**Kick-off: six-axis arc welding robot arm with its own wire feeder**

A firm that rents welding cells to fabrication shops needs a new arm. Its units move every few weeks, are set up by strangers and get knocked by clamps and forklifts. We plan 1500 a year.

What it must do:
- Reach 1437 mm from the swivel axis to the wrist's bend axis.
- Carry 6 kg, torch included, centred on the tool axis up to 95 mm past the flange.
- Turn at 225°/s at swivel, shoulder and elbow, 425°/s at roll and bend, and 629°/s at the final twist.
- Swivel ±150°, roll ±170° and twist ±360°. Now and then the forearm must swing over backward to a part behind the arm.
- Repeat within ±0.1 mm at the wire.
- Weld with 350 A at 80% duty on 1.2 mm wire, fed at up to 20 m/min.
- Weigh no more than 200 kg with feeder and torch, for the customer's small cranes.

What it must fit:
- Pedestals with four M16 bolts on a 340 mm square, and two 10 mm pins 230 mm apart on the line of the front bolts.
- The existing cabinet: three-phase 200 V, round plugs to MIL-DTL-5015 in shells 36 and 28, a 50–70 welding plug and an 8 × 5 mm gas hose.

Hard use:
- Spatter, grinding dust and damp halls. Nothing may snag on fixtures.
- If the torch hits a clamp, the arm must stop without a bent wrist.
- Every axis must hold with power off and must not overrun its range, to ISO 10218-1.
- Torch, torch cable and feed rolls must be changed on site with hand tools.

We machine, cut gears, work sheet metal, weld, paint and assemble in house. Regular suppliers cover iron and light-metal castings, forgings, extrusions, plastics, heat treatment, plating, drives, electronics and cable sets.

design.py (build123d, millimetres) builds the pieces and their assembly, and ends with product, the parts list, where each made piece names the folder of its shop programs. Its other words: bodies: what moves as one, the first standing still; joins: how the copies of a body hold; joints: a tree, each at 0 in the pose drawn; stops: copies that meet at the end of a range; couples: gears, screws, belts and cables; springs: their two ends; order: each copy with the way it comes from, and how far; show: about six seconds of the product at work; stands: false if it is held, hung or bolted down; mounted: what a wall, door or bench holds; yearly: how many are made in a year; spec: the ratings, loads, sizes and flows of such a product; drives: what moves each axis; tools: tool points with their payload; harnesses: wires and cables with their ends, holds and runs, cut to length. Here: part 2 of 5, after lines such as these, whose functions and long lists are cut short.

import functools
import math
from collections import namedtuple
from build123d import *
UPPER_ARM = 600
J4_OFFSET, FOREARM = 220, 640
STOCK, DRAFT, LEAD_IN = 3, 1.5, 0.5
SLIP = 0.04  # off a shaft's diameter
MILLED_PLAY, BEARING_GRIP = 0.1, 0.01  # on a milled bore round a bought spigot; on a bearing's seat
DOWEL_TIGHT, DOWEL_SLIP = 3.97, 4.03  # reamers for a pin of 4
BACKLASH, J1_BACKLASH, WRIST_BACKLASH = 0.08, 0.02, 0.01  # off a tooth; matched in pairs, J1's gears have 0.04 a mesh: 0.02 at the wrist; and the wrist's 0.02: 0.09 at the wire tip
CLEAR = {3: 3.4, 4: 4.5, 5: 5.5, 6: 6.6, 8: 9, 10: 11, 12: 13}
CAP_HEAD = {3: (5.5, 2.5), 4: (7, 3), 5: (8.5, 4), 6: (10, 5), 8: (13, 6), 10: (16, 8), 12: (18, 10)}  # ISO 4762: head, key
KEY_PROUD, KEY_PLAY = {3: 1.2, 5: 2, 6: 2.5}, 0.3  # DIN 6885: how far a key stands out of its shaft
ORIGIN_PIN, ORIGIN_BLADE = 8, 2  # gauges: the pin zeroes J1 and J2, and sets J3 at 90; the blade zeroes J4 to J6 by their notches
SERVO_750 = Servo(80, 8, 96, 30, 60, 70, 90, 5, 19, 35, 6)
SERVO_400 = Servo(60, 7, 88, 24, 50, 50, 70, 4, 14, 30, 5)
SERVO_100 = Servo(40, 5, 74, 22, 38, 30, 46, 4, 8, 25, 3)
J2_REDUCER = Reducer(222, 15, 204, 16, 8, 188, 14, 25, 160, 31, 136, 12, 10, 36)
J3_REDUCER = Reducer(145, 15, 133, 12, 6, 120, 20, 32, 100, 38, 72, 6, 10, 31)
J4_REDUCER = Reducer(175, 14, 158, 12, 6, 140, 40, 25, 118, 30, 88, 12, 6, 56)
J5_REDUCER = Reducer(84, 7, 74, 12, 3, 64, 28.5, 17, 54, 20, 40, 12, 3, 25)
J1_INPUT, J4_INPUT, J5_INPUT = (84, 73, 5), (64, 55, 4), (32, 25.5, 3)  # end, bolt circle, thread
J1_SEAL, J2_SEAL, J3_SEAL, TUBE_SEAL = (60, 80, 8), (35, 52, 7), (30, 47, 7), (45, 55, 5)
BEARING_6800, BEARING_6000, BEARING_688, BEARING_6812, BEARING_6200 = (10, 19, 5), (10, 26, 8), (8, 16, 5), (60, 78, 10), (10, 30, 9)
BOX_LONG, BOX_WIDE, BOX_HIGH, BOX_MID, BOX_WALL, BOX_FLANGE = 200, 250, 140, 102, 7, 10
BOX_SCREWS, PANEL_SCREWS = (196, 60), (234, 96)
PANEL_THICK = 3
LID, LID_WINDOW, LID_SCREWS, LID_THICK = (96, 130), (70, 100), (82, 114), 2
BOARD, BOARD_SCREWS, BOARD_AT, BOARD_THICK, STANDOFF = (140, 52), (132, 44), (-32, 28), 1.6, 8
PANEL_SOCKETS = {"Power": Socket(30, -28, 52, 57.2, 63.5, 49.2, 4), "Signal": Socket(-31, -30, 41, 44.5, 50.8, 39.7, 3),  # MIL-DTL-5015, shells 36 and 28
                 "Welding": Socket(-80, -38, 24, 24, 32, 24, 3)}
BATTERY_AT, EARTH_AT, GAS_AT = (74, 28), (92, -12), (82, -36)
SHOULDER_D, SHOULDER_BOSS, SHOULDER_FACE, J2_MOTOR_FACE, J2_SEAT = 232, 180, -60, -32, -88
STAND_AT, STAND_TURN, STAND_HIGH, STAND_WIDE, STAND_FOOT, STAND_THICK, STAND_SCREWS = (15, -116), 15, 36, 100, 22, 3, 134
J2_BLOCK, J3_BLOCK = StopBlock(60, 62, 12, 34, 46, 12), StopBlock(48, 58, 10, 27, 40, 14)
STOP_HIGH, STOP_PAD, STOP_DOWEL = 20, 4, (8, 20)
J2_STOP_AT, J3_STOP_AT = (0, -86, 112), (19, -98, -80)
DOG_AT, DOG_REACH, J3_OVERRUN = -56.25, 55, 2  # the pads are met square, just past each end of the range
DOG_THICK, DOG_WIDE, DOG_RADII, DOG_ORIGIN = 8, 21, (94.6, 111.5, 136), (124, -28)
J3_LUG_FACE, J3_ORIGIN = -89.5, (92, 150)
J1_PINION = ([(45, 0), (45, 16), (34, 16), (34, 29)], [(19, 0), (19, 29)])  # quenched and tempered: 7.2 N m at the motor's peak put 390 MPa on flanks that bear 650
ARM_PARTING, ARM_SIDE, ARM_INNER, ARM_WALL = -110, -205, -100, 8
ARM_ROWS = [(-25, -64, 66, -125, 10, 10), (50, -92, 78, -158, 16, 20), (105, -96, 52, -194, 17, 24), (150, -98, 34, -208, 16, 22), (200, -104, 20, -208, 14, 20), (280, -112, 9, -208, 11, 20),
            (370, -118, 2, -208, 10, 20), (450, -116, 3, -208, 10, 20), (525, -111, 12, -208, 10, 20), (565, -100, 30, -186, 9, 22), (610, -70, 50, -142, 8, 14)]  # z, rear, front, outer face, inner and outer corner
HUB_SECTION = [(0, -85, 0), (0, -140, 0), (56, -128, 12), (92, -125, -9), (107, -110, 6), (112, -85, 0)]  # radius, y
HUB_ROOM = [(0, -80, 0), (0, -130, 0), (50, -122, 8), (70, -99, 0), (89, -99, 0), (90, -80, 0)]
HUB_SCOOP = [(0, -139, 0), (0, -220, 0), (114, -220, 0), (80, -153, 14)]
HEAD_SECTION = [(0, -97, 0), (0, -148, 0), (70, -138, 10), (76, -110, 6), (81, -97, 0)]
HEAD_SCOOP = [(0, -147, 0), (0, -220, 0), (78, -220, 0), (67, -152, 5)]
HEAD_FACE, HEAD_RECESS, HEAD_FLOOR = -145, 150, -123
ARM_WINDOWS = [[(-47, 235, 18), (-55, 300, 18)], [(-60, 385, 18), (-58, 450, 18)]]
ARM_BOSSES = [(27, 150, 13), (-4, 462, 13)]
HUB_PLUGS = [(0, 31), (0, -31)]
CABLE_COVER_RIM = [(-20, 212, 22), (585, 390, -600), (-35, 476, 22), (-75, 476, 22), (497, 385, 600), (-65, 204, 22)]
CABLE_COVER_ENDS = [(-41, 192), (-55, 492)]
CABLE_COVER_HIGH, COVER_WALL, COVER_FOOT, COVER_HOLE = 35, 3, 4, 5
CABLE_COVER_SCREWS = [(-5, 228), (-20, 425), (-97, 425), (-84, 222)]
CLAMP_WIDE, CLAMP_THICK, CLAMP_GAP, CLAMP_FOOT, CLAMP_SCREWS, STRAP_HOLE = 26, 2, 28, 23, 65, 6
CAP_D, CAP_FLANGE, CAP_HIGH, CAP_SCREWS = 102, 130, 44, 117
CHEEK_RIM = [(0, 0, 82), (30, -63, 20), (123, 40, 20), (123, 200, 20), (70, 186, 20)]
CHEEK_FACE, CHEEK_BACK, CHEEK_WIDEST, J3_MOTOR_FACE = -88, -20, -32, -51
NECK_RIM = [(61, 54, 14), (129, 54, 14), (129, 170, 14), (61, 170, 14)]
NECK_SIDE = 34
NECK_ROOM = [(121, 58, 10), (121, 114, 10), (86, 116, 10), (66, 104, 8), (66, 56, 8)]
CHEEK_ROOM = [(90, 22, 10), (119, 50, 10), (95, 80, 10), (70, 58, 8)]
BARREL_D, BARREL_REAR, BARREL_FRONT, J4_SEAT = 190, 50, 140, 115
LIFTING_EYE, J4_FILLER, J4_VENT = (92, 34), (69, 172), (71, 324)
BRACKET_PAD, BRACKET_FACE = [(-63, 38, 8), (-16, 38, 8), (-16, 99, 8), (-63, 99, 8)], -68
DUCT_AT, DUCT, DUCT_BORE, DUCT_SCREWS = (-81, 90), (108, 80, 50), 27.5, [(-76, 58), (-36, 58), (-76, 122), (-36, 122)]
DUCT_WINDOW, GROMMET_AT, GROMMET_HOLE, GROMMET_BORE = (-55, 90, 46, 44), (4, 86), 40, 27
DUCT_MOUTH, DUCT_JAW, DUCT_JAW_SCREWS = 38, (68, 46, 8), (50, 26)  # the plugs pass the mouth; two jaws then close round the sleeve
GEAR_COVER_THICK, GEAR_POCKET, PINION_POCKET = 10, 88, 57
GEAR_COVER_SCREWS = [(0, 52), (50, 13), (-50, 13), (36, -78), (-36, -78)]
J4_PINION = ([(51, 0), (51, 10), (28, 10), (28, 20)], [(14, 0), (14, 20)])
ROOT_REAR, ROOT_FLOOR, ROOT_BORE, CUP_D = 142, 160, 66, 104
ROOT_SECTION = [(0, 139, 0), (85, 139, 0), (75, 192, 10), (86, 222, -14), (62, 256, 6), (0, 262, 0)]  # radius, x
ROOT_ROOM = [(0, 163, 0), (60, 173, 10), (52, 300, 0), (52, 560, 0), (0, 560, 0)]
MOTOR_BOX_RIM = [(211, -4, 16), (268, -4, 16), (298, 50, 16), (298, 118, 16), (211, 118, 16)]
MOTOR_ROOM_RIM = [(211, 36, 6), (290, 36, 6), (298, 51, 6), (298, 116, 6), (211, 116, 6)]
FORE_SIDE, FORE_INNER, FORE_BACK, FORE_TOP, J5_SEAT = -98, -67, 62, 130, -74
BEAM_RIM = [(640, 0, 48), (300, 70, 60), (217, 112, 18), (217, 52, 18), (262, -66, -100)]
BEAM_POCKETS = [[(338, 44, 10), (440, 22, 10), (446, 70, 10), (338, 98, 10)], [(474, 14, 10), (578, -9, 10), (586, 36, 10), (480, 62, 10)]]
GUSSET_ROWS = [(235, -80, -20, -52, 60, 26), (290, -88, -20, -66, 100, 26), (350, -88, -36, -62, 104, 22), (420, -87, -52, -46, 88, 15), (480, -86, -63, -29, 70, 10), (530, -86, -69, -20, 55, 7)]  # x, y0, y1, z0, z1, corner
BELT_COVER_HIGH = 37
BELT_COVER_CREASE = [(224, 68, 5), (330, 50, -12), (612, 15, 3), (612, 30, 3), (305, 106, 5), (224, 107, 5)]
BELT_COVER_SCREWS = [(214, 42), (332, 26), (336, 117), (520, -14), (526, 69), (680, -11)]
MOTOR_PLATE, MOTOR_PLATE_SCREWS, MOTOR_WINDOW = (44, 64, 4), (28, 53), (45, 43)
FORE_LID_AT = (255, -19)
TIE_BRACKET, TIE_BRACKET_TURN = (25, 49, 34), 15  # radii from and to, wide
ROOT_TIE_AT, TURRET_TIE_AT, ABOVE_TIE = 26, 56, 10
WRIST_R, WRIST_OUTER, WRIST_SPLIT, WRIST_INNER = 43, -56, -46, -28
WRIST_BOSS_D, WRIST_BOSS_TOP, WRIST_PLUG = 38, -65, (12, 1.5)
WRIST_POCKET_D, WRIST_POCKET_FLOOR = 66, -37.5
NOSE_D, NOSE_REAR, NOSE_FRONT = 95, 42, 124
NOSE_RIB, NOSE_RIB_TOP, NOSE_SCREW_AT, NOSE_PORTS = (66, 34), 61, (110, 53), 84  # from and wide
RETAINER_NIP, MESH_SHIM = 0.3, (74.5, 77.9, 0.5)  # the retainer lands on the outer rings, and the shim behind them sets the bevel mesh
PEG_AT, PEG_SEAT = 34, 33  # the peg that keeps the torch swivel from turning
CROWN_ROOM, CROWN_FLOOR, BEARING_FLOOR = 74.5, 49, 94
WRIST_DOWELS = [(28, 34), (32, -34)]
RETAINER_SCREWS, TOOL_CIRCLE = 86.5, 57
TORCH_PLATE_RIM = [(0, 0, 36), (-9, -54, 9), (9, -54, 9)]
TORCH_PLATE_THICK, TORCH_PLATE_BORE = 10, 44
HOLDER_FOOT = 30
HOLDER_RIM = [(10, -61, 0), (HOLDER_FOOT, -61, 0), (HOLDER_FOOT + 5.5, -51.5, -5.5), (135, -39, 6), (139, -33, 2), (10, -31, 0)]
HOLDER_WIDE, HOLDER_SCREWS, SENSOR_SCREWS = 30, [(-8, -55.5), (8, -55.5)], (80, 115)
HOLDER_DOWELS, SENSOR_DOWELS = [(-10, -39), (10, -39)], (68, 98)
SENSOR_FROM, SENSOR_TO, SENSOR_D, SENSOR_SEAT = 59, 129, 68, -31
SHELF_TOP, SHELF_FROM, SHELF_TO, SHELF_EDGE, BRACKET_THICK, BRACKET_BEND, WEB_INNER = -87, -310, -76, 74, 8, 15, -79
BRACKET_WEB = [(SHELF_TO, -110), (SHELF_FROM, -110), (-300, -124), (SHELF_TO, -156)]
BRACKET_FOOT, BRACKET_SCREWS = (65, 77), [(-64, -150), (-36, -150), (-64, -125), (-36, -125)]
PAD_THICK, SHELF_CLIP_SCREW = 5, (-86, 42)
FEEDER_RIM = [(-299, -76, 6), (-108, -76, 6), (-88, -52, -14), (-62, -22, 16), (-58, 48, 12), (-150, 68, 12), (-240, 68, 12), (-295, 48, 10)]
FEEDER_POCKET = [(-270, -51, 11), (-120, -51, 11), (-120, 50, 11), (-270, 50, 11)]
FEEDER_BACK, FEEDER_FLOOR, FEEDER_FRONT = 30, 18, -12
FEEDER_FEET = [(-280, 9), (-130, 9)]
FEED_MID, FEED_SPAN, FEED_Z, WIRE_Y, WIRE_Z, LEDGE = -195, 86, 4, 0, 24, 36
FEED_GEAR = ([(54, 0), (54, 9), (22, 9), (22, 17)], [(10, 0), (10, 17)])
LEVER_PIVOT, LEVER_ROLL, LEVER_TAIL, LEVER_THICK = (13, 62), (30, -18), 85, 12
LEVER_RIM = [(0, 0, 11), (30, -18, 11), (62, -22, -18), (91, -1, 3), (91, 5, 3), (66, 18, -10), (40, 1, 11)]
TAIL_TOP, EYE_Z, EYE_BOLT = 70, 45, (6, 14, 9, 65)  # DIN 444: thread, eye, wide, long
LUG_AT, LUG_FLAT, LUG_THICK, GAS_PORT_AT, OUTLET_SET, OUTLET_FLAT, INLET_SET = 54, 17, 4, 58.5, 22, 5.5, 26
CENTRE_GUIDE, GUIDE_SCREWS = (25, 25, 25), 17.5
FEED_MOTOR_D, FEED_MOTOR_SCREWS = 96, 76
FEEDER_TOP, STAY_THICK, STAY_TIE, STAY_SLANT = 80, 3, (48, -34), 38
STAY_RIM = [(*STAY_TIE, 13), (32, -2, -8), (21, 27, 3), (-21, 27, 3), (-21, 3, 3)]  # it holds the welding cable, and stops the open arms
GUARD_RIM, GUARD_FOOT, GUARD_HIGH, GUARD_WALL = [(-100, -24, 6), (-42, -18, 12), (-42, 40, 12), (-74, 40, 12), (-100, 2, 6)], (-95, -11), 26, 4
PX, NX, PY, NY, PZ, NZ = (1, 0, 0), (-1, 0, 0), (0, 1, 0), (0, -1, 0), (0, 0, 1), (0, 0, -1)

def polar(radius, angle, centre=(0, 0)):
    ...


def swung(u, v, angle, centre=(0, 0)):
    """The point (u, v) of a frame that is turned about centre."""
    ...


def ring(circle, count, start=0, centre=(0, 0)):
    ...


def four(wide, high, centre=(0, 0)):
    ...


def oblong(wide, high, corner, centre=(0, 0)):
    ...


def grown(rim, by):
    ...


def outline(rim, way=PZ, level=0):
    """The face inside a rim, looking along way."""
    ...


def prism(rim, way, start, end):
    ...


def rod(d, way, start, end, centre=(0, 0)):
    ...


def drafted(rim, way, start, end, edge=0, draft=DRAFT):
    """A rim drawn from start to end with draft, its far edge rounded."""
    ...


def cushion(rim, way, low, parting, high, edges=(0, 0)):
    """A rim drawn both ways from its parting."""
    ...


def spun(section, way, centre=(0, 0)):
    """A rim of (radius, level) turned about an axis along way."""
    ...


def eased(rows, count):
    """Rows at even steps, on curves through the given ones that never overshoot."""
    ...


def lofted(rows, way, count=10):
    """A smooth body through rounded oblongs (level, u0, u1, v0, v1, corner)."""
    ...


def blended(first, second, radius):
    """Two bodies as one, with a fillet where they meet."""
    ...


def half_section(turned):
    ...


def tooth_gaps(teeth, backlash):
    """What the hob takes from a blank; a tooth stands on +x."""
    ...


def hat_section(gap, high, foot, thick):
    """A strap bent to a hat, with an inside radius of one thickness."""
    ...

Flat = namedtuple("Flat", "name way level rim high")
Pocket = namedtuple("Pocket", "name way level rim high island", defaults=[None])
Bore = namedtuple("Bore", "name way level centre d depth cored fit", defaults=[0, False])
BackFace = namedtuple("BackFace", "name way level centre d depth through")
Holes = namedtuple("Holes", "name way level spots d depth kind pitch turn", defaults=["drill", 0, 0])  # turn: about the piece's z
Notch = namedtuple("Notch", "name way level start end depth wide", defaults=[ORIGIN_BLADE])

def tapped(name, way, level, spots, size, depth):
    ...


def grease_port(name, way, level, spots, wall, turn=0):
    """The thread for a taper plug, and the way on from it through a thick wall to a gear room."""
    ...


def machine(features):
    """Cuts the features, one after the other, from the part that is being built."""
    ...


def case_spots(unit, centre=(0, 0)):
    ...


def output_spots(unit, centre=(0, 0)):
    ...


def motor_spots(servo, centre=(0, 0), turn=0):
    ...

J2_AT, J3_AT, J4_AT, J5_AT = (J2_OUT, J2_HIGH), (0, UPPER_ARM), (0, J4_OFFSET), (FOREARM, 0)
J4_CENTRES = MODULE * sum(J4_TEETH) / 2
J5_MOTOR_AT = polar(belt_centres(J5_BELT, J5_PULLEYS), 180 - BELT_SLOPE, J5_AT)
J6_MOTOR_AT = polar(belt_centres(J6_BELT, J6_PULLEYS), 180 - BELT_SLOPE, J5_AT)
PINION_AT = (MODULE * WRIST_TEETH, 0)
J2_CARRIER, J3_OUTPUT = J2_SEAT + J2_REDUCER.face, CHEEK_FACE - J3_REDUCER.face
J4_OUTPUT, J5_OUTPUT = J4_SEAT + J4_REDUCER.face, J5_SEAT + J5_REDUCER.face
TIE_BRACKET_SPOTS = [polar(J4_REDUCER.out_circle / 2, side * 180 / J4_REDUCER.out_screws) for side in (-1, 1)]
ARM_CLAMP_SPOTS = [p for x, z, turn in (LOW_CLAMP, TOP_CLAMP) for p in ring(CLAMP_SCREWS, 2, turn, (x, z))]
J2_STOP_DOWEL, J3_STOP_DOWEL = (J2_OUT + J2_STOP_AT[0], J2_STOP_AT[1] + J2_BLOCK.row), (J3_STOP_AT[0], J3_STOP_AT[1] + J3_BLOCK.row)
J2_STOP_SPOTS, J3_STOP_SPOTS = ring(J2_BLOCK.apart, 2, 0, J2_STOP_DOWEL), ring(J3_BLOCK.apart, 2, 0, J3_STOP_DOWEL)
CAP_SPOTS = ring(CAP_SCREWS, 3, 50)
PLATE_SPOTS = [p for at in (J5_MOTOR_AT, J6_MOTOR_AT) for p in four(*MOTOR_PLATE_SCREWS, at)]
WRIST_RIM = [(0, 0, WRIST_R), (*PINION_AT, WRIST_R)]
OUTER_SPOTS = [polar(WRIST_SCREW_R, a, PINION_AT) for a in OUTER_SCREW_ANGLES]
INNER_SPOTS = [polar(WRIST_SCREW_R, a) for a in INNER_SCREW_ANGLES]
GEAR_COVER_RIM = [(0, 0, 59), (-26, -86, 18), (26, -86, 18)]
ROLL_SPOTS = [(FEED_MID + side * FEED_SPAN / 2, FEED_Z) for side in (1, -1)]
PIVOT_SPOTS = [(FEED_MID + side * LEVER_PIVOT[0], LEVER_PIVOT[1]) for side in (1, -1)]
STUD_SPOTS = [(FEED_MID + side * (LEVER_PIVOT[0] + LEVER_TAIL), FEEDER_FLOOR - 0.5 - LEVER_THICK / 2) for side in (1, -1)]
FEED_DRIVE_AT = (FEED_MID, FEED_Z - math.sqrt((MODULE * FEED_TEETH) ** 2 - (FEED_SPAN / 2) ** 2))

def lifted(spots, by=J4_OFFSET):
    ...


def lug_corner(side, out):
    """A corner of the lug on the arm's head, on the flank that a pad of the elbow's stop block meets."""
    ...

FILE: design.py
J3_LUG = [lug_corner(1, 64), lug_corner(1, 96), (*polar(70, J3_ORIGIN[1], J3_AT), 34), lug_corner(-1, 98), lug_corner(-1, 81), (*J3_AT, -77)]
J2_PORTS = grease_port("J2 grease ports", NY, HUB_SECTION[1][1], HUB_PLUGS, 10)
J3_OUTLET = grease_port("J3 grease outlet", NY, HEAD_FACE, [J3_AT], 21)
ARM_CUTS = [
    Flat("J2 face", PY, J2_SEAT, [(0, 0, 116)], STOCK),
    Bore("J2 reducer pilot", PY, J2_SEAT, (0, 0), J2_REDUCER.body + MILLED_PLAY, J2_REDUCER.back + 1, 130, True),
    tapped("J2 case screws", PY, J2_SEAT, case_spots(J2_REDUCER), 8, 26),
    Flat("J3 lug", PY, J3_LUG_FACE, grown(J3_LUG, 2), STOCK + 1),
    Bore("J3 rim", PY, J3_LUG_FACE, J3_AT, 166, J3_LUG_FACE - ARM_INNER - 0.5, HEAD_RECESS - 2 * STOCK),
    Bore("J3 recess", PY, ARM_INNER + 0.5, J3_AT, HEAD_RECESS, ARM_INNER + 0.5 - HEAD_FLOOR),
    Bore("J3 output pilot", PY, HEAD_FLOOR, J3_AT, J3_REDUCER.output, HEAD_FLOOR - J3_OUTPUT, 0, True),
    Holes("J3 output screws", PY, J3_OUTPUT, output_spots(J3_REDUCER, J3_AT), CLEAR[10], 25),
    Holes("J3 origin", PY, J3_LUG_FACE, [polar(*J3_ORIGIN, J3_AT)], ORIGIN_PIN, 34, "ream"),
    Flat("cable cover face", NY, ARM_SIDE, oblong(150, 440, 5, (-45, 335)), STOCK + 1),
    Bore("cap seat", NY, HEAD_FACE - STOCK, J3_AT, CAP_FLANGE + 2, STOCK),
    tapped("cap screws", PY, HEAD_FLOOR, lifted(CAP_SPOTS, UPPER_ARM), 4, 28),
    tapped("cover screws", NY, ARM_SIDE, CABLE_COVER_SCREWS, 4, 14),
    tapped("clamp screws", NY, ARM_SIDE, ARM_CLAMP_SPOTS, 5, 14),
    *J2_PORTS, *J3_OUTLET,
]


def arm_beam(rows, wall=0):
    wires = []
    for z, rear, front, side, inner, outer in rows:
        lean = (ARM_PARTING - side) * 0.05
        deep = side + outer + (STOCK + 2 if wall else 0)
        rim = [(rear + lean + outer, deep, outer), (front - lean - outer, deep, outer), (front - inner, ARM_PARTING, inner), (rear + inner, ARM_PARTING, inner)]
        wires.append(outline(grown(rim, -wall), PZ, z).outer_wire())
    return Solid.make_loft(wires)


@functools.cache
def arm_body():
    with BuildPart() as body:
        add(arm_beam(eased(ARM_ROWS, 21)))
        add(spun(HUB_SCOOP, PY), mode=Mode.SUBTRACT)
        add(spun(HEAD_SCOOP, PY, J3_AT), mode=Mode.SUBTRACT)
        add(spun(HUB_SECTION, PY))
        add(spun(HEAD_SECTION, PY, J3_AT))
        add(cushion(J3_LUG, NY, ARM_PARTING - 12, ARM_PARTING, J3_LUG_FACE + STOCK, (2, 0)))
        add([cushion([boss], NY, -180, ARM_PARTING - 0.5, ARM_PARTING + 5, (5, 4)) for boss in ARM_BOSSES])
    return body.part


@functools.cache
def arm_room():
    with BuildPart() as room:
        add(arm_beam(eased(ARM_ROWS, 21)[4:19], ARM_WALL))
        add([rod(244, NY, 0, -220), rod(172, NY, 0, -220, J3_AT)], mode=Mode.SUBTRACT)
        add([spun(HUB_ROOM, PY), drafted([(*J3_AT, HEAD_RECESS / 2 - STOCK)], PY, ARM_INNER + 5, HEAD_FLOOR + STOCK, 3, 3)])
        for window in ARM_WINDOWS:
            add(prism(window, NY, ARM_SIDE + 30, ARM_SIDE - 6))
    return room.part


def make_upper_arm():
    with BuildPart() as arm:
        add(arm_body())
        add(arm_room(), mode=Mode.SUBTRACT)
        machine(ARM_CUTS)
    return arm.part


# ================================================================ elbow
J4_MOTOR_AT = (0, J4_OFFSET - J4_CENTRES)
J3_INLET = grease_port("J3 grease inlet", NX, -CHEEK_RIM[0][2], [(CHEEK_FACE + J3_REDUCER.back + 1, 0)], 26)
J4_INLET = grease_port("J4 grease inlet", NY, CHEEK_FACE + 1, [J4_FILLER], 68)
J4_OUTLET = grease_port("J4 grease outlet", PZ, J4_VENT[1], [(J4_VENT[0], 0)], 63)
ELBOW_JIG = [tapped("J3 motor screws", PY, J3_MOTOR_FACE, motor_spots(SERVO_750), 5, 10), *J4_OUTLET]
ELBOW_CUTS = [
    Pocket("cheek face", NY, CHEEK_FACE, oblong(290, 250, 26, (30, 15)), STOCK),
    Bore("J3 reducer pilot", NY, CHEEK_FACE, (0, 0), J3_REDUCER.body, J3_REDUCER.back + 2, 0, True),
    Bore("J3 seal seat", NY, CHEEK_FACE + J3_REDUCER.back + 2, (0, 0), J3_SEAL[1], J3_SEAL[2] + 1, 0, True),
    Bore("J3 input way", NY, CHEEK_FACE + J3_REDUCER.back + J3_SEAL[2] + 3, (0, 0), 35, 5),
    tapped("J3 case screws", NY, CHEEK_FACE, case_spots(J3_REDUCER), 6, 12),
    Holes("J3 origin", NY, CHEEK_FACE, [polar(J3_ORIGIN[0], J3_ORIGIN[1] - 90)], ORIGIN_PIN, 10, "ream"),
    tapped("lifting eye", NY, CHEEK_FACE - STOCK, [LIFTING_EYE], 10, 16),
    Holes("J4 grease inlet seat", NY, CHEEK_FACE - STOCK, [J4_FILLER], 16, STOCK + 1, "seat"),
    *J4_INLET,
    Bore("J3 motor face", PY, J3_MOTOR_FACE + STOCK, (0, 0), 106, STOCK),
    Bore("J3 motor pilot", PY, J3_MOTOR_FACE, (0, 0), SERVO_750.pilot, 3, 0, True),
    Flat("front face", PX, BARREL_FRONT, oblong(200, 310, 3, (0, 165)), STOCK + 1),
    Bore("J4 flange recess", PX, BARREL_FRONT, J4_AT, J4_REDUCER.flange + 2, BARREL_FRONT - J4_SEAT, 132),
    Bore("J4 reducer pilot", PX, J4_SEAT, J4_AT, J4_REDUCER.body, J4_REDUCER.back + 1, 76, True),
    tapped("J4 case screws", PX, J4_SEAT, case_spots(J4_REDUCER, J4_AT), 6, 13),
    tapped("duct screws", PX, BARREL_FRONT, DUCT_SCREWS, 5, 14),
    Notch("J4 origin", PX, BARREL_FRONT, (-J4_REDUCER.flange / 2, J4_OFFSET), (-BARREL_D / 2 - 2, J4_OFFSET), 4),
    Pocket("bracket face", NX, BRACKET_FACE, oblong(96, 76, 11, (-54, 88)), STOCK + 1),
    tapped("bracket screws", NX, BRACKET_FACE, lifted(BRACKET_SCREWS), 8, 20),
    *J3_INLET,
    Pocket("gear cover face", NX, BARREL_REAR, grown(lifted(GEAR_COVER_RIM), 2), STOCK + 1),
    Bore("gear room", NX, BARREL_REAR, J4_AT, GEAR_POCKET, 25, 76, True),
    Bore("pinion room", NX, BARREL_REAR, J4_MOTOR_AT, PINION_POCKET, 21),
    tapped("gear cover screws", NX, BARREL_REAR, lifted(GEAR_COVER_SCREWS), 5, 12),
    Bore("grommet face", NX, BARREL_REAR - STOCK - 1, GROMMET_AT, GROMMET_HOLE + 7, STOCK + 1, GROMMET_HOLE - 2 * STOCK),
    Bore("grommet seat", NX, BARREL_REAR, GROMMET_AT, GROMMET_HOLE, 12, GROMMET_HOLE - 2 * STOCK),
    Flat("stop seat", NZ, J3_STOP_AT[2], oblong(90, 80, 3, (15, -55)), STOCK + 1),
    tapped("stop screws", NZ, J3_STOP_AT[2], J3_STOP_SPOTS, J3_BLOCK.screw, 18.5),
    Holes("stop dowel", NZ, J3_STOP_AT[2], [J3_STOP_DOWEL], STOP_DOWEL[0] + 0.03, 11, "ream"),
]


@functools.cache
def elbow_body():
    rear, front = BARREL_REAR - STOCK, BARREL_FRONT + STOCK
    with BuildPart() as body:
        add(cushion(CHEEK_RIM, NY, CHEEK_FACE - STOCK + 1, CHEEK_WIDEST, CHEEK_BACK, (6, 10)))
        add(prism(oblong(132, 140, 8, (6, 178)), NX, rear + 0.5, -60), mode=Mode.SUBTRACT)  # room for the J4 motor
        add(cushion(NECK_RIM, NY, -60, 0, NECK_SIDE, (0, 10)))
        add(spun([(0, rear - 0.5, 0), (BARREL_D / 2 - 20, rear + 17.5, 18), (BARREL_D / 2, 100, 0), (BARREL_D / 2, front + 0.5, 0), (0, front + 0.5, 0)], PX, J4_AT))
        add(prism(oblong(96, 70, 20, (0, 148)), PX, rear - 0.2, 80))  # pinion case
        add(cushion(BRACKET_PAD, NY, CHEEK_FACE + 3, CHEEK_WIDEST, CHEEK_BACK - 2, (4, 4)))
        add(cushion(oblong(24, 30, 6, (J4_VENT[0], J4_VENT[1] - 15)), NY, -12, 0, 12, (4, 4)))  # boss of the grease outlet
        add(drafted([(16, 84, 17)], NY, CHEEK_BACK + 1, -70, 5, 3), mode=Mode.SUBTRACT)
        add(drafted([(0, 0, 58)], NY, CHEEK_BACK + 1, J3_MOTOR_FACE + STOCK, 3, 3), mode=Mode.SUBTRACT)
        add(drafted([(0, 0, J3_REDUCER.body / 2 - STOCK)], NY, CHEEK_FACE - 4, CHEEK_FACE + J3_REDUCER.back - 1, 3, 3), mode=Mode.SUBTRACT)
    return body.part


@functools.cache
def elbow_room():
    with BuildPart() as room:
        add(cushion(NECK_ROOM, NY, -79, 0, NECK_SIDE - 8, (5, 5)))
        add(cushion(CHEEK_ROOM, NY, -78, -40, CHEEK_BACK - 9, (5, 5)))
        add(prism(oblong(*DUCT_WINDOW[2:], 10, DUCT_WINDOW[:2]), PX, 115, BARREL_FRONT + 6))
        add(rod(GROMMET_HOLE - 2 * STOCK, PX, 75, BARREL_REAR - 6, GROMMET_AT))
        add(spun([(0, 44, 0), (39, 44, 0), (39, 77, 0), (63, 81, 4), (67, J4_SEAT + STOCK, 0), (82, J4_SEAT + 2 * STOCK, 3), (85, 146, 0), (0, 146, 0)], PX, J4_AT))
    return room.part


def make_elbow_housing():
    with BuildPart() as elbow:
        add(elbow_body())
        add(elbow_room(), mode=Mode.SUBTRACT)
        machine(ELBOW_CUTS + ELBOW_JIG)
    return elbow.part


# ================================================================ forearm
FOREARM_CUTS = [
    Flat("belt cover face", NY, FORE_SIDE, [(200, -20, 10), (690, -50, 10), (690, 50, 10), (330, 130, 10), (200, 130, 10)], STOCK + 1),
    *[Pocket(f"{name} motor window", NY, FORE_SIDE + 14, oblong(*MOTOR_WINDOW, 5.5, at), 14) for name, at in (("J5", J5_MOTOR_AT), ("J6", J6_MOTOR_AT))],
    tapped("motor plate screws", NY, FORE_SIDE, PLATE_SPOTS, 4, 9),
    tapped("belt cover screws", NY, FORE_SIDE, BELT_COVER_SCREWS, 4, 10),
    Bore("J5 flange recess", PY, FORE_INNER, J5_AT, J5_REDUCER.flange + 1, FORE_INNER - J5_SEAT),
    Bore("J5 reducer pilot", PY, J5_SEAT, J5_AT, J5_REDUCER.body, J5_SEAT - FORE_SIDE + 1, 0, True),
    tapped("J5 case screws", PY, J5_SEAT, ring(J5_REDUCER.circle, J5_REDUCER.screws, 0, J5_AT), 3, 7),
    Notch("J5 origin", PY, FORE_INNER, (FOREARM, 41), (FOREARM, 52), 3),
    Flat("root face", NX, ROOT_REAR, [(0, 0, 88)], STOCK),
    Bore("J4 output pilot", NX, ROOT_REAR, (0, 0), J4_REDUCER.output, J4_OUTPUT - ROOT_REAR, 58, True),
    Bore("roll tube seat", NX, J4_OUTPUT, (0, 0), ROOT_BORE, 19, 58, True),
    BackFace("J4 screw face", NX, ROOT_FLOOR, (0, 0), CUP_D, 6, ROOT_BORE),
    Holes("J4 output screws", NX, J4_OUTPUT, output_spots(J4_REDUCER), CLEAR[6], 19),
    Notch("J4 origin", NX, ROOT_REAR, (-88, 0), (-78, 0), 4),
    Flat("lid face", PZ, FORE_TOP + 0.5, oblong(130, 180, 3, FORE_LID_AT), STOCK + 1),
    tapped("lid screws", PZ, FORE_TOP + 0.5, four(*LID_SCREWS, FORE_LID_AT), 4, 10),
]


@functools.cache
def forearm_body():
    with BuildPart() as body:
        add(blended(spun(ROOT_SECTION, PX), cushion(MOTOR_BOX_RIM, NY, FORE_SIDE - STOCK, 0, FORE_BACK, (8, 12)), 10))
        add(blended(cushion(BEAM_RIM, NY, FORE_SIDE - STOCK - 0.5, FORE_INNER - 8, FORE_INNER, (0, 4)), lofted(GUSSET_ROWS, PX), 5))
        for pocket in BEAM_POCKETS:
            add(drafted(pocket, NY, FORE_SIDE - 5, FORE_INNER - 10, 4, 3), mode=Mode.SUBTRACT)
    return body.part


@functools.cache
def forearm_room():
    with BuildPart() as room:
        add(spun(ROOT_ROOM, PX))
        add(rod(ROOT_BORE - 2 * STOCK, PX, ROOT_REAR - 6, ROOT_FLOOR + 10))
        add(prism(MOTOR_ROOM_RIM, NY, FORE_SIDE + 12, FORE_BACK - 8))
        add(prism(oblong(*LID_WINDOW, 12, FORE_LID_AT), PZ, 110, FORE_TOP + 6))
    return room.part


def make_forearm():
    with BuildPart() as forearm:
        add(forearm_body())
        add(forearm_room(), mode=Mode.SUBTRACT)
        machine(FOREARM_CUTS)
    return forearm.part


# ================================================================ wrist
NOSE_FACE, SHIM_FLOOR = NOSE_FRONT - RETAINER_NIP, BEARING_FLOOR - MESH_SHIM[2]
WRIST_INLET = grease_port("wrist grease inlet", PZ, NOSE_RIB_TOP, [(NOSE_PORTS, 0)], 26)
WRIST_OUTLET = grease_port("wrist grease outlet", NZ, -NOSE_D / 2, [(NOSE_PORTS, 0)], 10)
WRIST_CUTS = [
    Flat("gear case face", NY, WRIST_SPLIT, oblong(180, 96, 3, (42, 0)), STOCK + 1),
    *[Bore(f"{name} gear room", NY, WRIST_SPLIT, at, WRIST_POCKET_D, WRIST_POCKET_FLOOR - WRIST_SPLIT) for name, at in (("driving", (0, 0)), ("driven", PINION_AT))],
    Pocket("pinion way", NY, WRIST_POCKET_FLOOR + 6, oblong(42, 23, 7, (PINION_AT[0] + 10.5, 0)), 6),
    tapped("outer screws", NY, WRIST_SPLIT, OUTER_SPOTS, 4, 8),
    Holes("inner screws", NY, WRIST_SPLIT, INNER_SPOTS, CLEAR[4], 19),
    Holes("dowels", NY, WRIST_SPLIT, WRIST_DOWELS, DOWEL_SLIP, 6, "ream"),
    Holes("accessory screw seat", NY, -NOSE_RIB[1] / 2, [NOSE_SCREW_AT], 10.5, 2, "seat"),
    tapped("accessory screw", NY, 2 - NOSE_RIB[1] / 2, [NOSE_SCREW_AT], 5, 10),
    Flat("nose face", PX, NOSE_FACE, [(0, 0, NOSE_RIB_TOP + 5)], STOCK + 1),
    Bore("bearing seat", PX, NOSE_FACE, (0, 0), BEARING_6812[1], NOSE_FACE - SHIM_FLOOR, 66, True),
    Bore("crown wheel room", PX, SHIM_FLOOR, (0, 0), CROWN_ROOM, SHIM_FLOOR - CROWN_FLOOR, 38),
    tapped("retainer screws", PX, NOSE_FACE, ring(RETAINER_SCREWS, 6, 30), 3, 7),
    Notch("J6 origin", PX, NOSE_FACE, (-50, 0), (-45, 0), 4),
    Bore("seal seat", PX, CROWN_FLOOR, (0, 0), TUBE_SEAL[1], TUBE_SEAL[2], 38, True),
    Bore("shaft way", PX, CROWN_FLOOR - TUBE_SEAL[2], (0, 0), TUBE_SEAL[0] + 2, 5, 38),
    Holes("inner screw seats", PY, WRIST_INNER + 1, INNER_SPOTS, 12, 6, "seat"),
    Holes("peg seat", PY, PEG_SEAT + 2, [(PEG_AT, 0)], 10, 2, "seat"),
    tapped("peg", PY, PEG_SEAT, [(PEG_AT, 0)], 5, 14),
]


@functools.cache
def wrist_body():
    with BuildPart() as body:
        add(cushion(WRIST_RIM, NY, WRIST_SPLIT - STOCK - 1, WRIST_INNER - 6, WRIST_INNER + 0.6, (0, 3)))
        add(cushion(oblong(200, 22, 2, (30, WRIST_INNER - 10.5)), PZ, -50, 0, 50), mode=Mode.INTERSECT)  # draft
        add(spun([(0, NOSE_REAR - 2.5, 0), (37, NOSE_REAR + 2.5, 4), (NOSE_D / 2 - 10, 66, 10), (NOSE_D / 2, NOSE_FRONT + STOCK, 0), (0, NOSE_FRONT + STOCK, 0)], PX))
        rib = NOSE_FRONT + STOCK - NOSE_RIB[0]
        add(drafted(oblong(rib, NOSE_RIB[1], 6, (NOSE_RIB[0] + rib / 2 - 0.2, 0)), PZ, 36, NOSE_RIB_TOP, 4))
        add(cushion(oblong(22, 14, 3, (PEG_AT + 3, PEG_SEAT - 5)), PZ, -8, 0, 8, (2, 2)))  # lug of the peg
    return body.part


@functools.cache
def wrist_room():
    return spun([(0, NOSE_REAR - 5, 0), (20, NOSE_REAR - 5, 0), (20, CROWN_FLOOR + STOCK, 0), (31, CROWN_FLOOR + 2 * STOCK, 3), (34, NOSE_FRONT + 6, 0), (0, NOSE_FRONT + 6, 0)], PX)


def make_wrist_housing():
    with BuildPart() as wrist:
        add(wrist_body())
        add(wrist_room(), mode=Mode.SUBTRACT)
        machine(WRIST_CUTS + WRIST_INLET + WRIST_OUTLET)
    return wrist.part


# ================================================================ moulded covers
def cover_skin(rim, high, edge, draft, screws):
    """The outside of a cover, with a well for each screw."""
    with BuildPart() as skin:
        add(drafted(rim, PZ, 0, high, edge, draft))
        add([drafted([(*p, 6.5)], PZ, high + 1, COVER_FOOT, 0, 3) for p in screws], mode=Mode.SUBTRACT)
    return skin.part


def cover_room(rim, high, edge, draft, screws):
    with BuildPart() as room:
        add(drafted(grown(rim, -COVER_WALL), PZ, 0, high - COVER_WALL, edge - COVER_WALL, draft))
        add([drafted([(*p, 6.5 + COVER_WALL)], PZ, high + 1, -1, 0, 3) for p in screws], mode=Mode.SUBTRACT)
        add([rod(COVER_HOLE, PZ, 0, COVER_FOOT, p) for p in screws])
    return room.part


BELT_COVER = (grown(BEAM_RIM, -0.6), BELT_COVER_HIGH, 10, 7, BELT_COVER_SCREWS)
CABLE_COVER = (CABLE_COVER_RIM, CABLE_COVER_HIGH, 9, 14, CABLE_COVER_SCREWS)


def belt_cover_skin():
    return cover_skin(*BELT_COVER).fuse(drafted(BELT_COVER_CREASE, PZ, BELT_COVER_HIGH - 0.2, BELT_COVER_HIGH + 1.2, 0, 50))


def belt_cover_room():
    ceiling = BELT_COVER_HIGH - COVER_WALL
    return cover_room(*BELT_COVER) + drafted(grown(BELT_COVER_CREASE, -1), PZ, ceiling - 0.2, ceiling + 1.2, 0, 45)


def cable_cover_room():
    ends = [drafted(oblong(38, 30, 9, at), PZ, 0, CABLE_COVER_HIGH - 5, 6, 4) for at in CABLE_COVER_ENDS]
    return cover_room(*CABLE_COVER) + ends


def make_belt_cover():
    with BuildPart() as cover:
        add(belt_cover_skin())
        add(belt_cover_room(), mode=Mode.SUBTRACT)
    return cover.part


def make_cable_cover():
    with BuildPart() as cover:
        add(cover_skin(*CABLE_COVER))
        add(cable_cover_room(), mode=Mode.SUBTRACT)
    return cover.part


def cap_skin():
    return spun([(0, 0, 0), (CAP_FLANGE / 2, 0, 0), (CAP_FLANGE / 2 - 0.3, COVER_WALL, 0), (CAP_D / 2 + 2, COVER_WALL + 2, -2), (CAP_D / 2 - 10, CAP_HIGH - 8, 8), (0, CAP_HIGH, 0)], PZ)


def cap_room():
    inside = CAP_D / 2 - COVER_WALL
    room = spun([(0, 0, 0), (inside + 0.2, 0, 0), (inside - 7, CAP_HIGH - 8, 8 - COVER_WALL), (0, CAP_HIGH - COVER_WALL, 0)], PZ)
    return Compound([room, *(rod(CLEAR[4], PZ, 0, COVER_WALL, p) for p in CAP_SPOTS)])


def make_elbow_cap():
    with BuildPart() as cap:
        add(cap_skin())
        add(cap_room(), mode=Mode.SUBTRACT)
    return cap.part


# ================================================================ cable duct
DUCT_SPOTS = [(y - DUCT_AT[0], z - DUCT_AT[1]) for y, z in DUCT_SCREWS]
DUCT_POCKET = oblong(49, 47, 9, (DUCT_WINDOW[0] - DUCT_AT[0] - 2, 0))
DUCT_END = 3 - DUCT[0] / 2
JAW_SPOTS = four(*DUCT_JAW_SCREWS, (0, DUCT[2] / 2))
DUCT_CUTS = [
    Flat("elbow face", NZ, 0, oblong(DUCT[0] + 4, DUCT[1] + 4, 3), 2),
    Holes("screws", NZ, 0, DUCT_SPOTS, CLEAR[5], DUCT[2] - 7),
    Holes("screw heads", PZ, DUCT[2], DUCT_SPOTS, 9.5, 9, "seat"),
    Flat("jaw face", NX, DUCT_END, oblong(DUCT[1] + 4, DUCT[2] + 8, 3, (0, DUCT[2] / 2)), STOCK + 1),
    Bore("mouth", NX, DUCT_END, (0, DUCT[2] / 2), DUCT_MOUTH, 10 - DUCT_END),
    tapped("jaw screws", NX, DUCT_END, JAW_SPOTS, 5, 10),
]


def duct_body():
    return drafted(oblong(*DUCT[:2], 9), PZ, -2, DUCT[2], 5, 1.2)


def duct_room():
    return drafted(DUCT_POCKET, PZ, -3, DUCT[2] - 4.5, 5, 2)


def make_cable_duct():
    with BuildPart() as duct:
        add(duct_body())
        add(duct_room(), mode=Mode.SUBTRACT)
        machine(DUCT_CUTS)
    return duct.part


# ================================================================ milled pieces
GEAR_COVER_HIGH = GEAR_COVER_THICK + 2

GEAR_COVER_CUTS = [
    Pocket("joint face round the spigot", PZ, GEAR_COVER_THICK, grown(GEAR_COVER_RIM, 14), 2, [(0, 0, (GEAR_POCKET - SLIP) / 2)]),
    Bore("seal seat", PZ, GEAR_COVER_HIGH, (0, 0), TUBE_SEAL[1], TUBE_SEAL[2] + 1, 0, True),
    Bore("tube way", PZ, GEAR_COVER_HIGH - TUBE_SEAL[2] - 1, (0, 0), TUBE_SEAL[0] + 2, 7),
    Bore("pinion way", PZ, GEAR_COVER_THICK, (0, -J4_CENTRES), 32, GEAR_COVER_THICK - 2),
    Bore("motor pilot", NZ, 0, (0, -J4_CENTRES), SERVO_400.pilot, 3, 0, True),
    tapped("motor screws", PZ, GEAR_COVER_THICK, motor_spots(SERVO_400, (0, -J4_CENTRES)), 4, GEAR_COVER_THICK + 1.5),
    Holes("cover screws", PZ, GEAR_COVER_THICK, GEAR_COVER_SCREWS, CLEAR[5], GEAR_COVER_THICK + 1),
]


def make_gear_cover():
    with BuildPart() as cover:
        extrude(outline(GEAR_COVER_RIM), GEAR_COVER_HIGH)
        machine(GEAR_COVER_CUTS)
    return cover.part


WRIST_PLATE_THICK, WRIST_PLATE_HIGH = WRIST_SPLIT - WRIST_OUTER, WRIST_SPLIT - WRIST_BOSS_TOP
WRIST_PLATE_CUTS = [
    Bore("cross shaft bearing", NZ, 0, (0, 0), BEARING_6800[1] - BEARING_GRIP, BEARING_6800[2], 0, True),
    Bore("cross shaft way", NZ, BEARING_6800[2], (0, 0), 16, 4),
    Bore("pinion bearings", NZ, 0, PINION_AT, BEARING_6000[1] - BEARING_GRIP, 2 * BEARING_6000[2], 0, True),
    Bore("pinion end room", NZ, 2 * BEARING_6000[2], PINION_AT, 22, 0.5),
    Holes("drift hole", NZ, 2 * BEARING_6000[2], [PINION_AT], 9, 4),
    Holes("J5 screw heads", NZ, 0, output_spots(J5_REDUCER), 6, 4, "seat"),
    Holes("J5 screws", NZ, 4, output_spots(J5_REDUCER), CLEAR[3], 5),
    Holes("outer screws", NZ, 0, OUTER_SPOTS, CLEAR[4], WRIST_PLATE_THICK + 1),
    tapped("inner screws", NZ, 0, INNER_SPOTS, 4, WRIST_PLATE_THICK + 1.5),
    Holes("dowels", NZ, 0, WRIST_DOWELS, DOWEL_TIGHT, 6, "ream"),
    Pocket("face round the boss", PZ, WRIST_PLATE_THICK, grown(WRIST_RIM, 12), WRIST_PLATE_HIGH - WRIST_PLATE_THICK, [(*PINION_AT, WRIST_BOSS_D / 2)]),
    Bore("J5 output pilot", PZ, WRIST_PLATE_THICK, (0, 0), J5_REDUCER.output, J5_OUTPUT - WRIST_OUTER, 0, True),
    Bore("plug seat", PZ, WRIST_PLATE_HIGH, PINION_AT, *WRIST_PLUG),
    Notch("J5 origin", PZ, WRIST_PLATE_THICK, (0, WRIST_R + 2), (0, WRIST_R - 1), 1.5),
]


def make_wrist_plate():
    with BuildPart() as plate:
        extrude(outline(WRIST_RIM), WRIST_PLATE_HIGH)
        machine(WRIST_PLATE_CUTS)
    return plate.part


TOOL_SPOTS, TOOL_DOWEL = ring(TOOL_CIRCLE, 6), [polar(TOOL_CIRCLE / 2, 90)]
TORCH_PLATE_CUTS = [
    Bore("collar seat", PZ, TORCH_PLATE_THICK, (0, 0), TORCH_PLATE_BORE, TORCH_PLATE_THICK + 1, 0, True),
    Holes("screws", PZ, TORCH_PLATE_THICK, TOOL_SPOTS, CLEAR[5], TORCH_PLATE_THICK + 1),
    tapped("holder screws", PZ, TORCH_PLATE_THICK, HOLDER_SCREWS, 5, TORCH_PLATE_THICK + 1.5),
    Holes("dowels", PZ, TORCH_PLATE_THICK, TOOL_DOWEL + HOLDER_DOWELS, DOWEL_TIGHT, TORCH_PLATE_THICK + 1, "ream"),
]


def make_torch_plate():
    with BuildPart() as plate:
        extrude(outline(TORCH_PLATE_RIM), TORCH_PLATE_THICK)
        machine(TORCH_PLATE_CUTS)
    return plate.part


HOLDER_HEADS = SENSOR_SEAT - 11
HOLDER_CUTS = [
    Holes("plate screws", NX, TORCH_PLATE_THICK, [(z, HOLDER_WIDE / 2 + y) for y, z in HOLDER_SCREWS], CLEAR[5], HOLDER_FOOT - TORCH_PLATE_THICK + 1),
    Holes("plate dowels", NX, TORCH_PLATE_THICK, [(z, HOLDER_WIDE / 2 + y) for y, z in HOLDER_DOWELS], DOWEL_SLIP, 6, "ream"),
    Holes("sensor dowels", PY, SENSOR_SEAT, [(x, HOLDER_WIDE / 2) for x in SENSOR_DOWELS], DOWEL_TIGHT, 6, "ream"),
    Holes("sensor screw heads", NY, -52, [(x, HOLDER_WIDE / 2) for x in SENSOR_SCREWS], 11, 52 + HOLDER_HEADS, "seat"),
    Holes("sensor screws", NY, HOLDER_HEADS, [(x, HOLDER_WIDE / 2) for x in SENSOR_SCREWS], CLEAR[6], 11.5),
]


def make_torch_holder():
    with BuildPart() as holder:
        extrude(outline(HOLDER_RIM), HOLDER_WIDE)
        machine(HOLDER_CUTS)
    return holder.part


FEEDER_FOOT, FEEDER_REAR, OUTLET_FACE = SHELF_TOP + PAD_THICK, -305, -81
FEED_MOTOR_SPOTS, FEED_MOTOR_HEADS = ring(FEED_MOTOR_SCREWS, 4, 45, FEED_DRIVE_AT), FEEDER_BACK - 4
GUIDE_SPOTS, GUARD_SPOTS = ring(GUIDE_SCREWS, 2, 90, (FEED_MID, WIRE_Z)), ring(20, 2, 90, GUARD_FOOT)
STAY_HOLES = ring(30, 2, 0, (0, (FEEDER_BACK + FEEDER_FLOOR) / 2))
GUIDE_SET_SPOTS = [(FEEDER_REAR + 38 - INLET_SET, WIRE_Z), (OUTLET_FACE - 44 + OUTLET_SET, WIRE_Z)]
VALVE_AT = (-97, -8)
VALVE_SPOTS = ring(44, 2, 0, VALVE_AT)
FEEDER_CUTS = [
    Pocket("lever room", NY, FEEDER_FLOOR, oblong(320, 80, 11, (-175, LEDGE + 40)), FEEDER_FLOOR - FEEDER_FRONT),
    Pocket("roll room", NY, FEEDER_FLOOR, FEEDER_POCKET, FEEDER_FLOOR - FEEDER_FRONT),
    Pocket("outlet room", NY, FEEDER_FLOOR + 3, oblong(60, 150, 11, (OUTLET_FACE + 30, 5)), FEEDER_FLOOR + 3 - FEEDER_FRONT),
    Pocket("room for the front spring cup", NY, FEEDER_FLOOR + 3, oblong(50, 40, 11, (OUTLET_FACE, EYE_Z + 27)), 3),
    Bore("motor pilot", NY, FEEDER_FLOOR, FEED_DRIVE_AT, 30, 13, 0, True),
    tapped("roll axles", NY, FEEDER_FLOOR, ROLL_SPOTS, 8, 13),
    tapped("lever pivots", NY, FEEDER_FLOOR, PIVOT_SPOTS, 6, 13),
    tapped("eye bolt pivots", NY, FEEDER_FLOOR, [(x, EYE_Z) for x, _ in STUD_SPOTS], 5, 13),
    tapped("guide screws", NY, FEEDER_FLOOR, GUIDE_SPOTS, 4, 13),
    Holes("motor screw heads", NY, FEEDER_FLOOR, FEED_MOTOR_SPOTS, 13, FEED_MOTOR_HEADS - FEEDER_FLOOR, "seat"),
    Holes("motor screws", NY, FEED_MOTOR_HEADS, FEED_MOTOR_SPOTS, 7.2, 5),
    Holes("gas fitting way", NY, FEEDER_FLOOR + 3, [(OUTLET_FACE - 44 + GAS_PORT_AT, WIRE_Z)], 16, 10),
    tapped("guard screws", NY, FEEDER_FRONT, GUARD_SPOTS, 5, 11),
    tapped("set screws", NY, FEEDER_FRONT, GUIDE_SET_SPOTS, 6, 9),
    tapped("valve screws", PY, FEEDER_BACK, VALVE_SPOTS, 5, 13.5),
    tapped("feet", NZ, FEEDER_FOOT, FEEDER_FEET, 6, 13),
    tapped("stay screws", PZ, FEEDER_TOP, [(FEED_MID + x, y) for x, y in STAY_HOLES], 5, 11),
    Holes("inlet", NX, FEEDER_REAR, [(WIRE_Y, WIRE_Z)], 12, 26, "ream"),
    Holes("outlet", PX, OUTLET_FACE, [(WIRE_Y, WIRE_Z)], 12, 30, "ream"),
]


def make_feeder_housing():
    with BuildPart() as housing:
        extrude(outline(FEEDER_RIM, NY, FEEDER_BACK), FEEDER_BACK - FEEDER_FRONT)
        machine(FEEDER_CUTS)
    return housing.part


LEVER_CUTS = [
    Holes("pivot", PZ, LEVER_THICK, [(0, 0)], 8, LEVER_THICK + 1, "ream"),
    tapped("roll axle", PZ, LEVER_THICK, [LEVER_ROLL], 8, LEVER_THICK + 1),
    Pocket("fork", PY, -5, oblong(22, 6.6, 3.1, (LEVER_TAIL + 7.95, LEVER_THICK / 2)), 14),
]


def make_pressure_arm():
    with BuildPart() as lever:
        extrude(outline(LEVER_RIM), LEVER_THICK)
        machine(LEVER_CUTS)
    return lever.part


GUIDE_RIM = oblong(CENTRE_GUIDE[0], CENTRE_GUIDE[2], 0)
GUIDE_CUTS = [
    Holes("screws", PZ, CENTRE_GUIDE[1], ring(GUIDE_SCREWS, 2, 90), CLEAR[4], CENTRE_GUIDE[1] + 1),
    Holes("tube seat", PX, CENTRE_GUIDE[0] / 2, [(0, FEEDER_FLOOR - WIRE_Y)], 9, CENTRE_GUIDE[0] + 1, "ream"),
]


def make_centre_guide():
    with BuildPart() as guide:
        extrude(outline(GUIDE_RIM), CENTRE_GUIDE[1])
        machine(GUIDE_CUTS)
    return guide.part


GUARD_CUTS = [
    Pocket("room round the foot", PY, FEEDER_FRONT - GUARD_HIGH + GUARD_WALL, grown(GUARD_RIM, 12), GUARD_HIGH - GUARD_WALL, oblong(18, 34, 6, GUARD_FOOT)),
    Holes("screws", PY, FEEDER_FRONT, GUARD_SPOTS, CLEAR[5], GUARD_HIGH + 1),
]


def make_terminal_guard():
    with BuildPart() as guard:
        extrude(outline(GUARD_RIM, NY, FEEDER_FRONT), GUARD_HIGH)
        machine(GUARD_CUTS)
    return guard.part


def stop_cuts(size):
    spots = ring(size.apart, 2, 0, (0, size.row))
    return [
        Holes("screw heads", PZ, STOP_HIGH, spots, CAP_HEAD[size.screw][0] + 1, STOP_HIGH - size.under, "seat"),
        Holes("screws", NZ, 0, spots, CLEAR[size.screw], size.under + 1),
        Holes("dowel", NZ, 0, [(0, size.row)], STOP_DOWEL[0] - 0.03, STOP_DOWEL[1] / 2, "ream"),
    ]


def make_stop_block(size):
    with BuildPart() as block:
        Box(size.wide, size.long, STOP_HIGH, align=(Align.CENTER, Align.MIN, Align.MIN))
        machine(stop_cuts(size))
    return block.part


DOG_SPOTS = [polar(J2_REDUCER.circle / 2, k * 360 / J2_REDUCER.screws) for k in range(-2, 3)]
DOG_FLANK = J2_BLOCK.wide / 2 + STOP_PAD
DOG_HALF = [(*swung(128, -DOG_FLANK - 3, DOG_REACH), 3), (*swung(114, 6.5 - DOG_FLANK, DOG_REACH), -6.5), (*polar(103, 46), 8)]
DOG_RIM = [*((u, -v, r) for u, v, r in DOG_HALF[::-1]), (0, 0, DOG_RADII[2]), *DOG_HALF, (0, 0, -DOG_RADII[0])]
DOG_CUTS = [
    Bore("room for the reducer's flange", PZ, DOG_WIDE, (0, 0), 2 * DOG_RADII[1], DOG_WIDE - DOG_THICK, 2 * DOG_RADII[0]),
    Holes("screws", PZ, DOG_THICK, DOG_SPOTS, 8.4, DOG_THICK + 1),
    Holes("J2 origin", PZ, DOG_WIDE, [polar(*DOG_ORIGIN)], ORIGIN_PIN, DOG_WIDE + 1, "ream"),
]


def make_stop_dog():
    with BuildPart() as dog:
        extrude(outline(DOG_RIM), DOG_WIDE)
        machine(DOG_CUTS)
    return dog.part


# ================================================================ sheet pieces
def pierced(rim, holes):
    """A flat with its holes: (spots, diameter), or a rim."""
    inner = [r for hole in holes for r in ([[(*p, hole[1] / 2)] for p in hole[0]] if isinstance(hole, tuple) else [hole])]
    return outline(rim).cut(*map(outline, inner))


def socket_spots(screw):
    return [p for s in PANEL_SOCKETS.values() if s.screw == screw for p in four(s.screws, s.screws, (s.y, s.z))]


PANEL_RIM = oblong(BOX_WIDE - 2, BOX_HIGH - 6, 8)
PANEL_HOLES = [(four(*PANEL_SCREWS), CLEAR[4]), ([GAS_AT], CLEAR[6]), *[([(s.y, s.z)], s.tail + 0.4) for s in PANEL_SOCKETS.values()]]
BATTERY_SPOTS = ring(44, 2, 90, BATTERY_AT)
PANEL_TAPS = [(socket_spots(3) + BATTERY_SPOTS + four(*BOARD_SCREWS, BOARD_AT), 3), (socket_spots(4), 4), ([EARTH_AT], 5)]


def make_connector_plate():
    with BuildPart() as plate:
        extrude(pierced(PANEL_RIM, PANEL_HOLES + PANEL_TAPS), PANEL_THICK)
    return plate.part


LID_RIM, LID_HOLES = oblong(*LID, 7), [(four(*LID_SCREWS), CLEAR[4])]


def make_access_lid():
    with BuildPart() as lid:
        extrude(pierced(LID_RIM, LID_HOLES), LID_THICK)
    return lid.part


MOTOR_PLATE_RIM = oblong(*MOTOR_PLATE[:2], 4)
MOTOR_PLATE_HOLES = [([(0, 0)], SERVO_100.pilot + 0.3), *[[(u - 2, v, CLEAR[4] / 2), (u + 2, v, CLEAR[4] / 2)] for u, v in four(*MOTOR_PLATE_SCREWS)]]
MOTOR_PLATE_TAPS = [(motor_spots(SERVO_100), 4)]


def make_motor_plate():
    with BuildPart() as plate:
        extrude(pierced(MOTOR_PLATE_RIM, MOTOR_PLATE_HOLES + MOTOR_PLATE_TAPS), MOTOR_PLATE[2])
    return plate.part


JAW_RIM = [(0.4, -DUCT_JAW[1] / 2, 0), *oblong(*DUCT_JAW[:2], 4)[1:3], (0.4, DUCT_JAW[1] / 2, 0), (0.4, DUCT_BORE / 2 + 0.02, 0), (0, 0, -DUCT_BORE / 2), (0.4, -DUCT_BORE / 2 - 0.02, 0)]
JAW_CUTS = [Holes("screws", PZ, DUCT_JAW[2], four(*DUCT_JAW_SCREWS)[1:3], STRAP_HOLE, DUCT_JAW[2] + 1)]


def make_duct_jaw():
    with BuildPart() as jaw:
        extrude(outline(JAW_RIM), DUCT_JAW[2])
        machine(JAW_CUTS)
    return jaw.part


STAY_CUTOUTS = [(STAY_HOLES, CLEAR[5]), *[[(*swung(u, v, STAY_SLANT, STAY_TIE), 1.5) for u in (-3, 3)] for v in (-7, 7)]]


def make_cable_stay():
    with BuildPart() as stay:
        extrude(pierced(STAY_RIM, STAY_CUTOUTS), STAY_THICK)
    return stay.part


CLAMP_HAT, STAND_HAT = (CLAMP_GAP, CLAMP_GAP, CLAMP_FOOT, CLAMP_THICK), (STAND_WIDE, STAND_HIGH, STAND_FOOT, STAND_THICK)
TIE_SLOTS = [[(x, -3, 1.5), (x, 3, 1.5)] for x in (-5, 5)]


def make_sleeve_clamp():
    with BuildPart() as clamp:
        extrude(outline(hat_section(*CLAMP_HAT), NY), CLAMP_WIDE / 2, both=True)
        with Locations(*ring(CLAMP_SCREWS, 2)):
            Hole(STRAP_HOLE / 2)
        extrude([outline(slot, PZ, CLAMP_GAP) for slot in TIE_SLOTS], CLAMP_THICK, mode=Mode.SUBTRACT)
    return clamp.part


def make_clamp_stand():
    with BuildPart() as stand:
        extrude(outline(hat_section(*STAND_HAT), NY), CLAMP_WIDE / 2, both=True)
        with Locations(*ring(STAND_SCREWS, 2), *ring(CLAMP_SCREWS, 2)):
            Hole(STRAP_HOLE / 2)
    return stand.part


def make_tie_bracket(tie_at):
    (inner, outer, wide), high, t = TIE_BRACKET, tie_at + ABOVE_TIE, CLAMP_THICK
    section = [(inner + 2 * t, 2 * t, 2 * t), (outer, 0, 0), (outer, t, 0), (inner + 2 * t, 2 * t, -t), (inner + t, high, 0), (inner, high, 0)]
    with BuildPart() as bracket:
        extrude(outline(section, NY), wide / 2, both=True)
        with Locations(*TIE_BRACKET_SPOTS):
            Hole(CLEAR[6] / 2)
        extrude([outline(lifted(slot, tie_at), PX, inner) for slot in TIE_SLOTS], t, mode=Mode.SUBTRACT)
    return bracket.part


BRACKET_CUTS = [Holes("clip screw", PZ, SHELF_TOP, [SHELF_CLIP_SCREW], CLEAR[6], BRACKET_THICK + 1)]
FOOT_RIM = oblong(*BRACKET_FOOT, 3, (WEB_INNER - BRACKET_THICK + BRACKET_FOOT[0] / 2, SHELF_TOP - BRACKET_FOOT[1] / 2))
FOOT_HOLES = [(BRACKET_SCREWS, CLEAR[8])]


def make_bracket_foot():
    with BuildPart() as foot:
        extrude(pierced(FOOT_RIM, FOOT_HOLES), BRACKET_THICK)
    return foot.part


def make_feeder_bracket():
    t, web = BRACKET_THICK, WEB_INNER
    corner = (web + BRACKET_BEND, SHELF_TOP - t - BRACKET_BEND)
    with BuildPart() as bracket:
        with BuildSketch(Plane.YZ.offset(SHELF_FROM)):
            with BuildLine():
                Polyline((corner[0], SHELF_TOP), (SHELF_EDGE, SHELF_TOP), (SHELF_EDGE, SHELF_TOP - t), (corner[0], SHELF_TOP - t))
                CenterArc(corner, BRACKET_BEND, 90, 90)
                CenterArc(corner, BRACKET_BEND + t, 90, 90)
                Line((web, corner[1]), (web - t, corner[1]))
            make_face()
        extrude(amount=SHELF_TO - SHELF_FROM, dir=PX)
        extrude(outline([(*p, 0) for p in BRACKET_WEB], NY, web), t)
        machine(BRACKET_CUTS)
        add([rod(9.4, PZ, SHELF_TOP - t, SHELF_TOP, p) for p in FEEDER_FEET], mode=Mode.SUBTRACT)
    return bracket.part


PAD_RIM, PAD_HOLES = oblong(210, 60, 5, (-203, 9)), [(FEEDER_FEET, 9.4)]


def make_insulating_pad():
    with BuildPart() as pad:
        extrude(pierced(PAD_RIM, PAD_HOLES), PAD_THICK)
    return pad.part


VALVE_FOOT, VALVE_PAD_HOLES = oblong(58, 34, 4), [(ring(44, 2), CLEAR[5])]


def make_valve_pad():
    with BuildPart() as pad:
        extrude(pierced(VALVE_FOOT, VALVE_PAD_HOLES), PAD_THICK)
    return pad.part


# ================================================================ turned pieces and gears
def face_width(profile):
    return profile[0][1][1]


def keyway(profile, key):
    """How wide a broached keyway is, and how far it reaches from the axis."""
    return key, profile[1][0][0] / 2 + KEY_PROUD[key] + KEY_PLAY


def turned_piece(profile, cuts=(), teeth=0, key=0, backlash=BACKLASH):
    with BuildPart() as piece:
        revolve(half_section(profile), Axis.Z)
        if teeth:
            extrude(tooth_gaps(teeth, backlash), face_width(profile), dir=PZ, mode=Mode.SUBTRACT)
        if key:
            Box(*keyway(profile, key)[::-1], profile[0][-1][1], align=(Align.MIN, Align.CENTER, Align.MIN), mode=Mode.SUBTRACT)
        machine(cuts)
    return piece.part


def set_screw_hole(profile, size):
    """A tapped hole through the middle of a hub, square to its key."""
    (d, start), (_, end) = profile[0][-2:]
    return [tapped("set screw", PY, d / 2, [(0, (start + end) / 2)], size, (d - profile[1][0][0]) / 2 + 2.2)]


CENTRE_GEAR_CUTS = [Holes("screws", PZ, 15, ring(J1_INPUT[1], 6), CLEAR[5], 13)]
J4_GEAR_CUTS = [Holes("screws", NZ, 0, ring(J4_INPUT[1], 6), CLEAR[4], 9)]
J1_PINION_CUTS, J4_PINION_CUTS, FEED_GEAR_CUTS = set_screw_hole(J1_PINION, 5), set_screw_hole(J4_PINION, 4), set_screw_hole(FEED_GEAR, 4)
FEED_KEY, FEED_GEAR_LONG = 3, FEED_GEAR[0][-1][1]
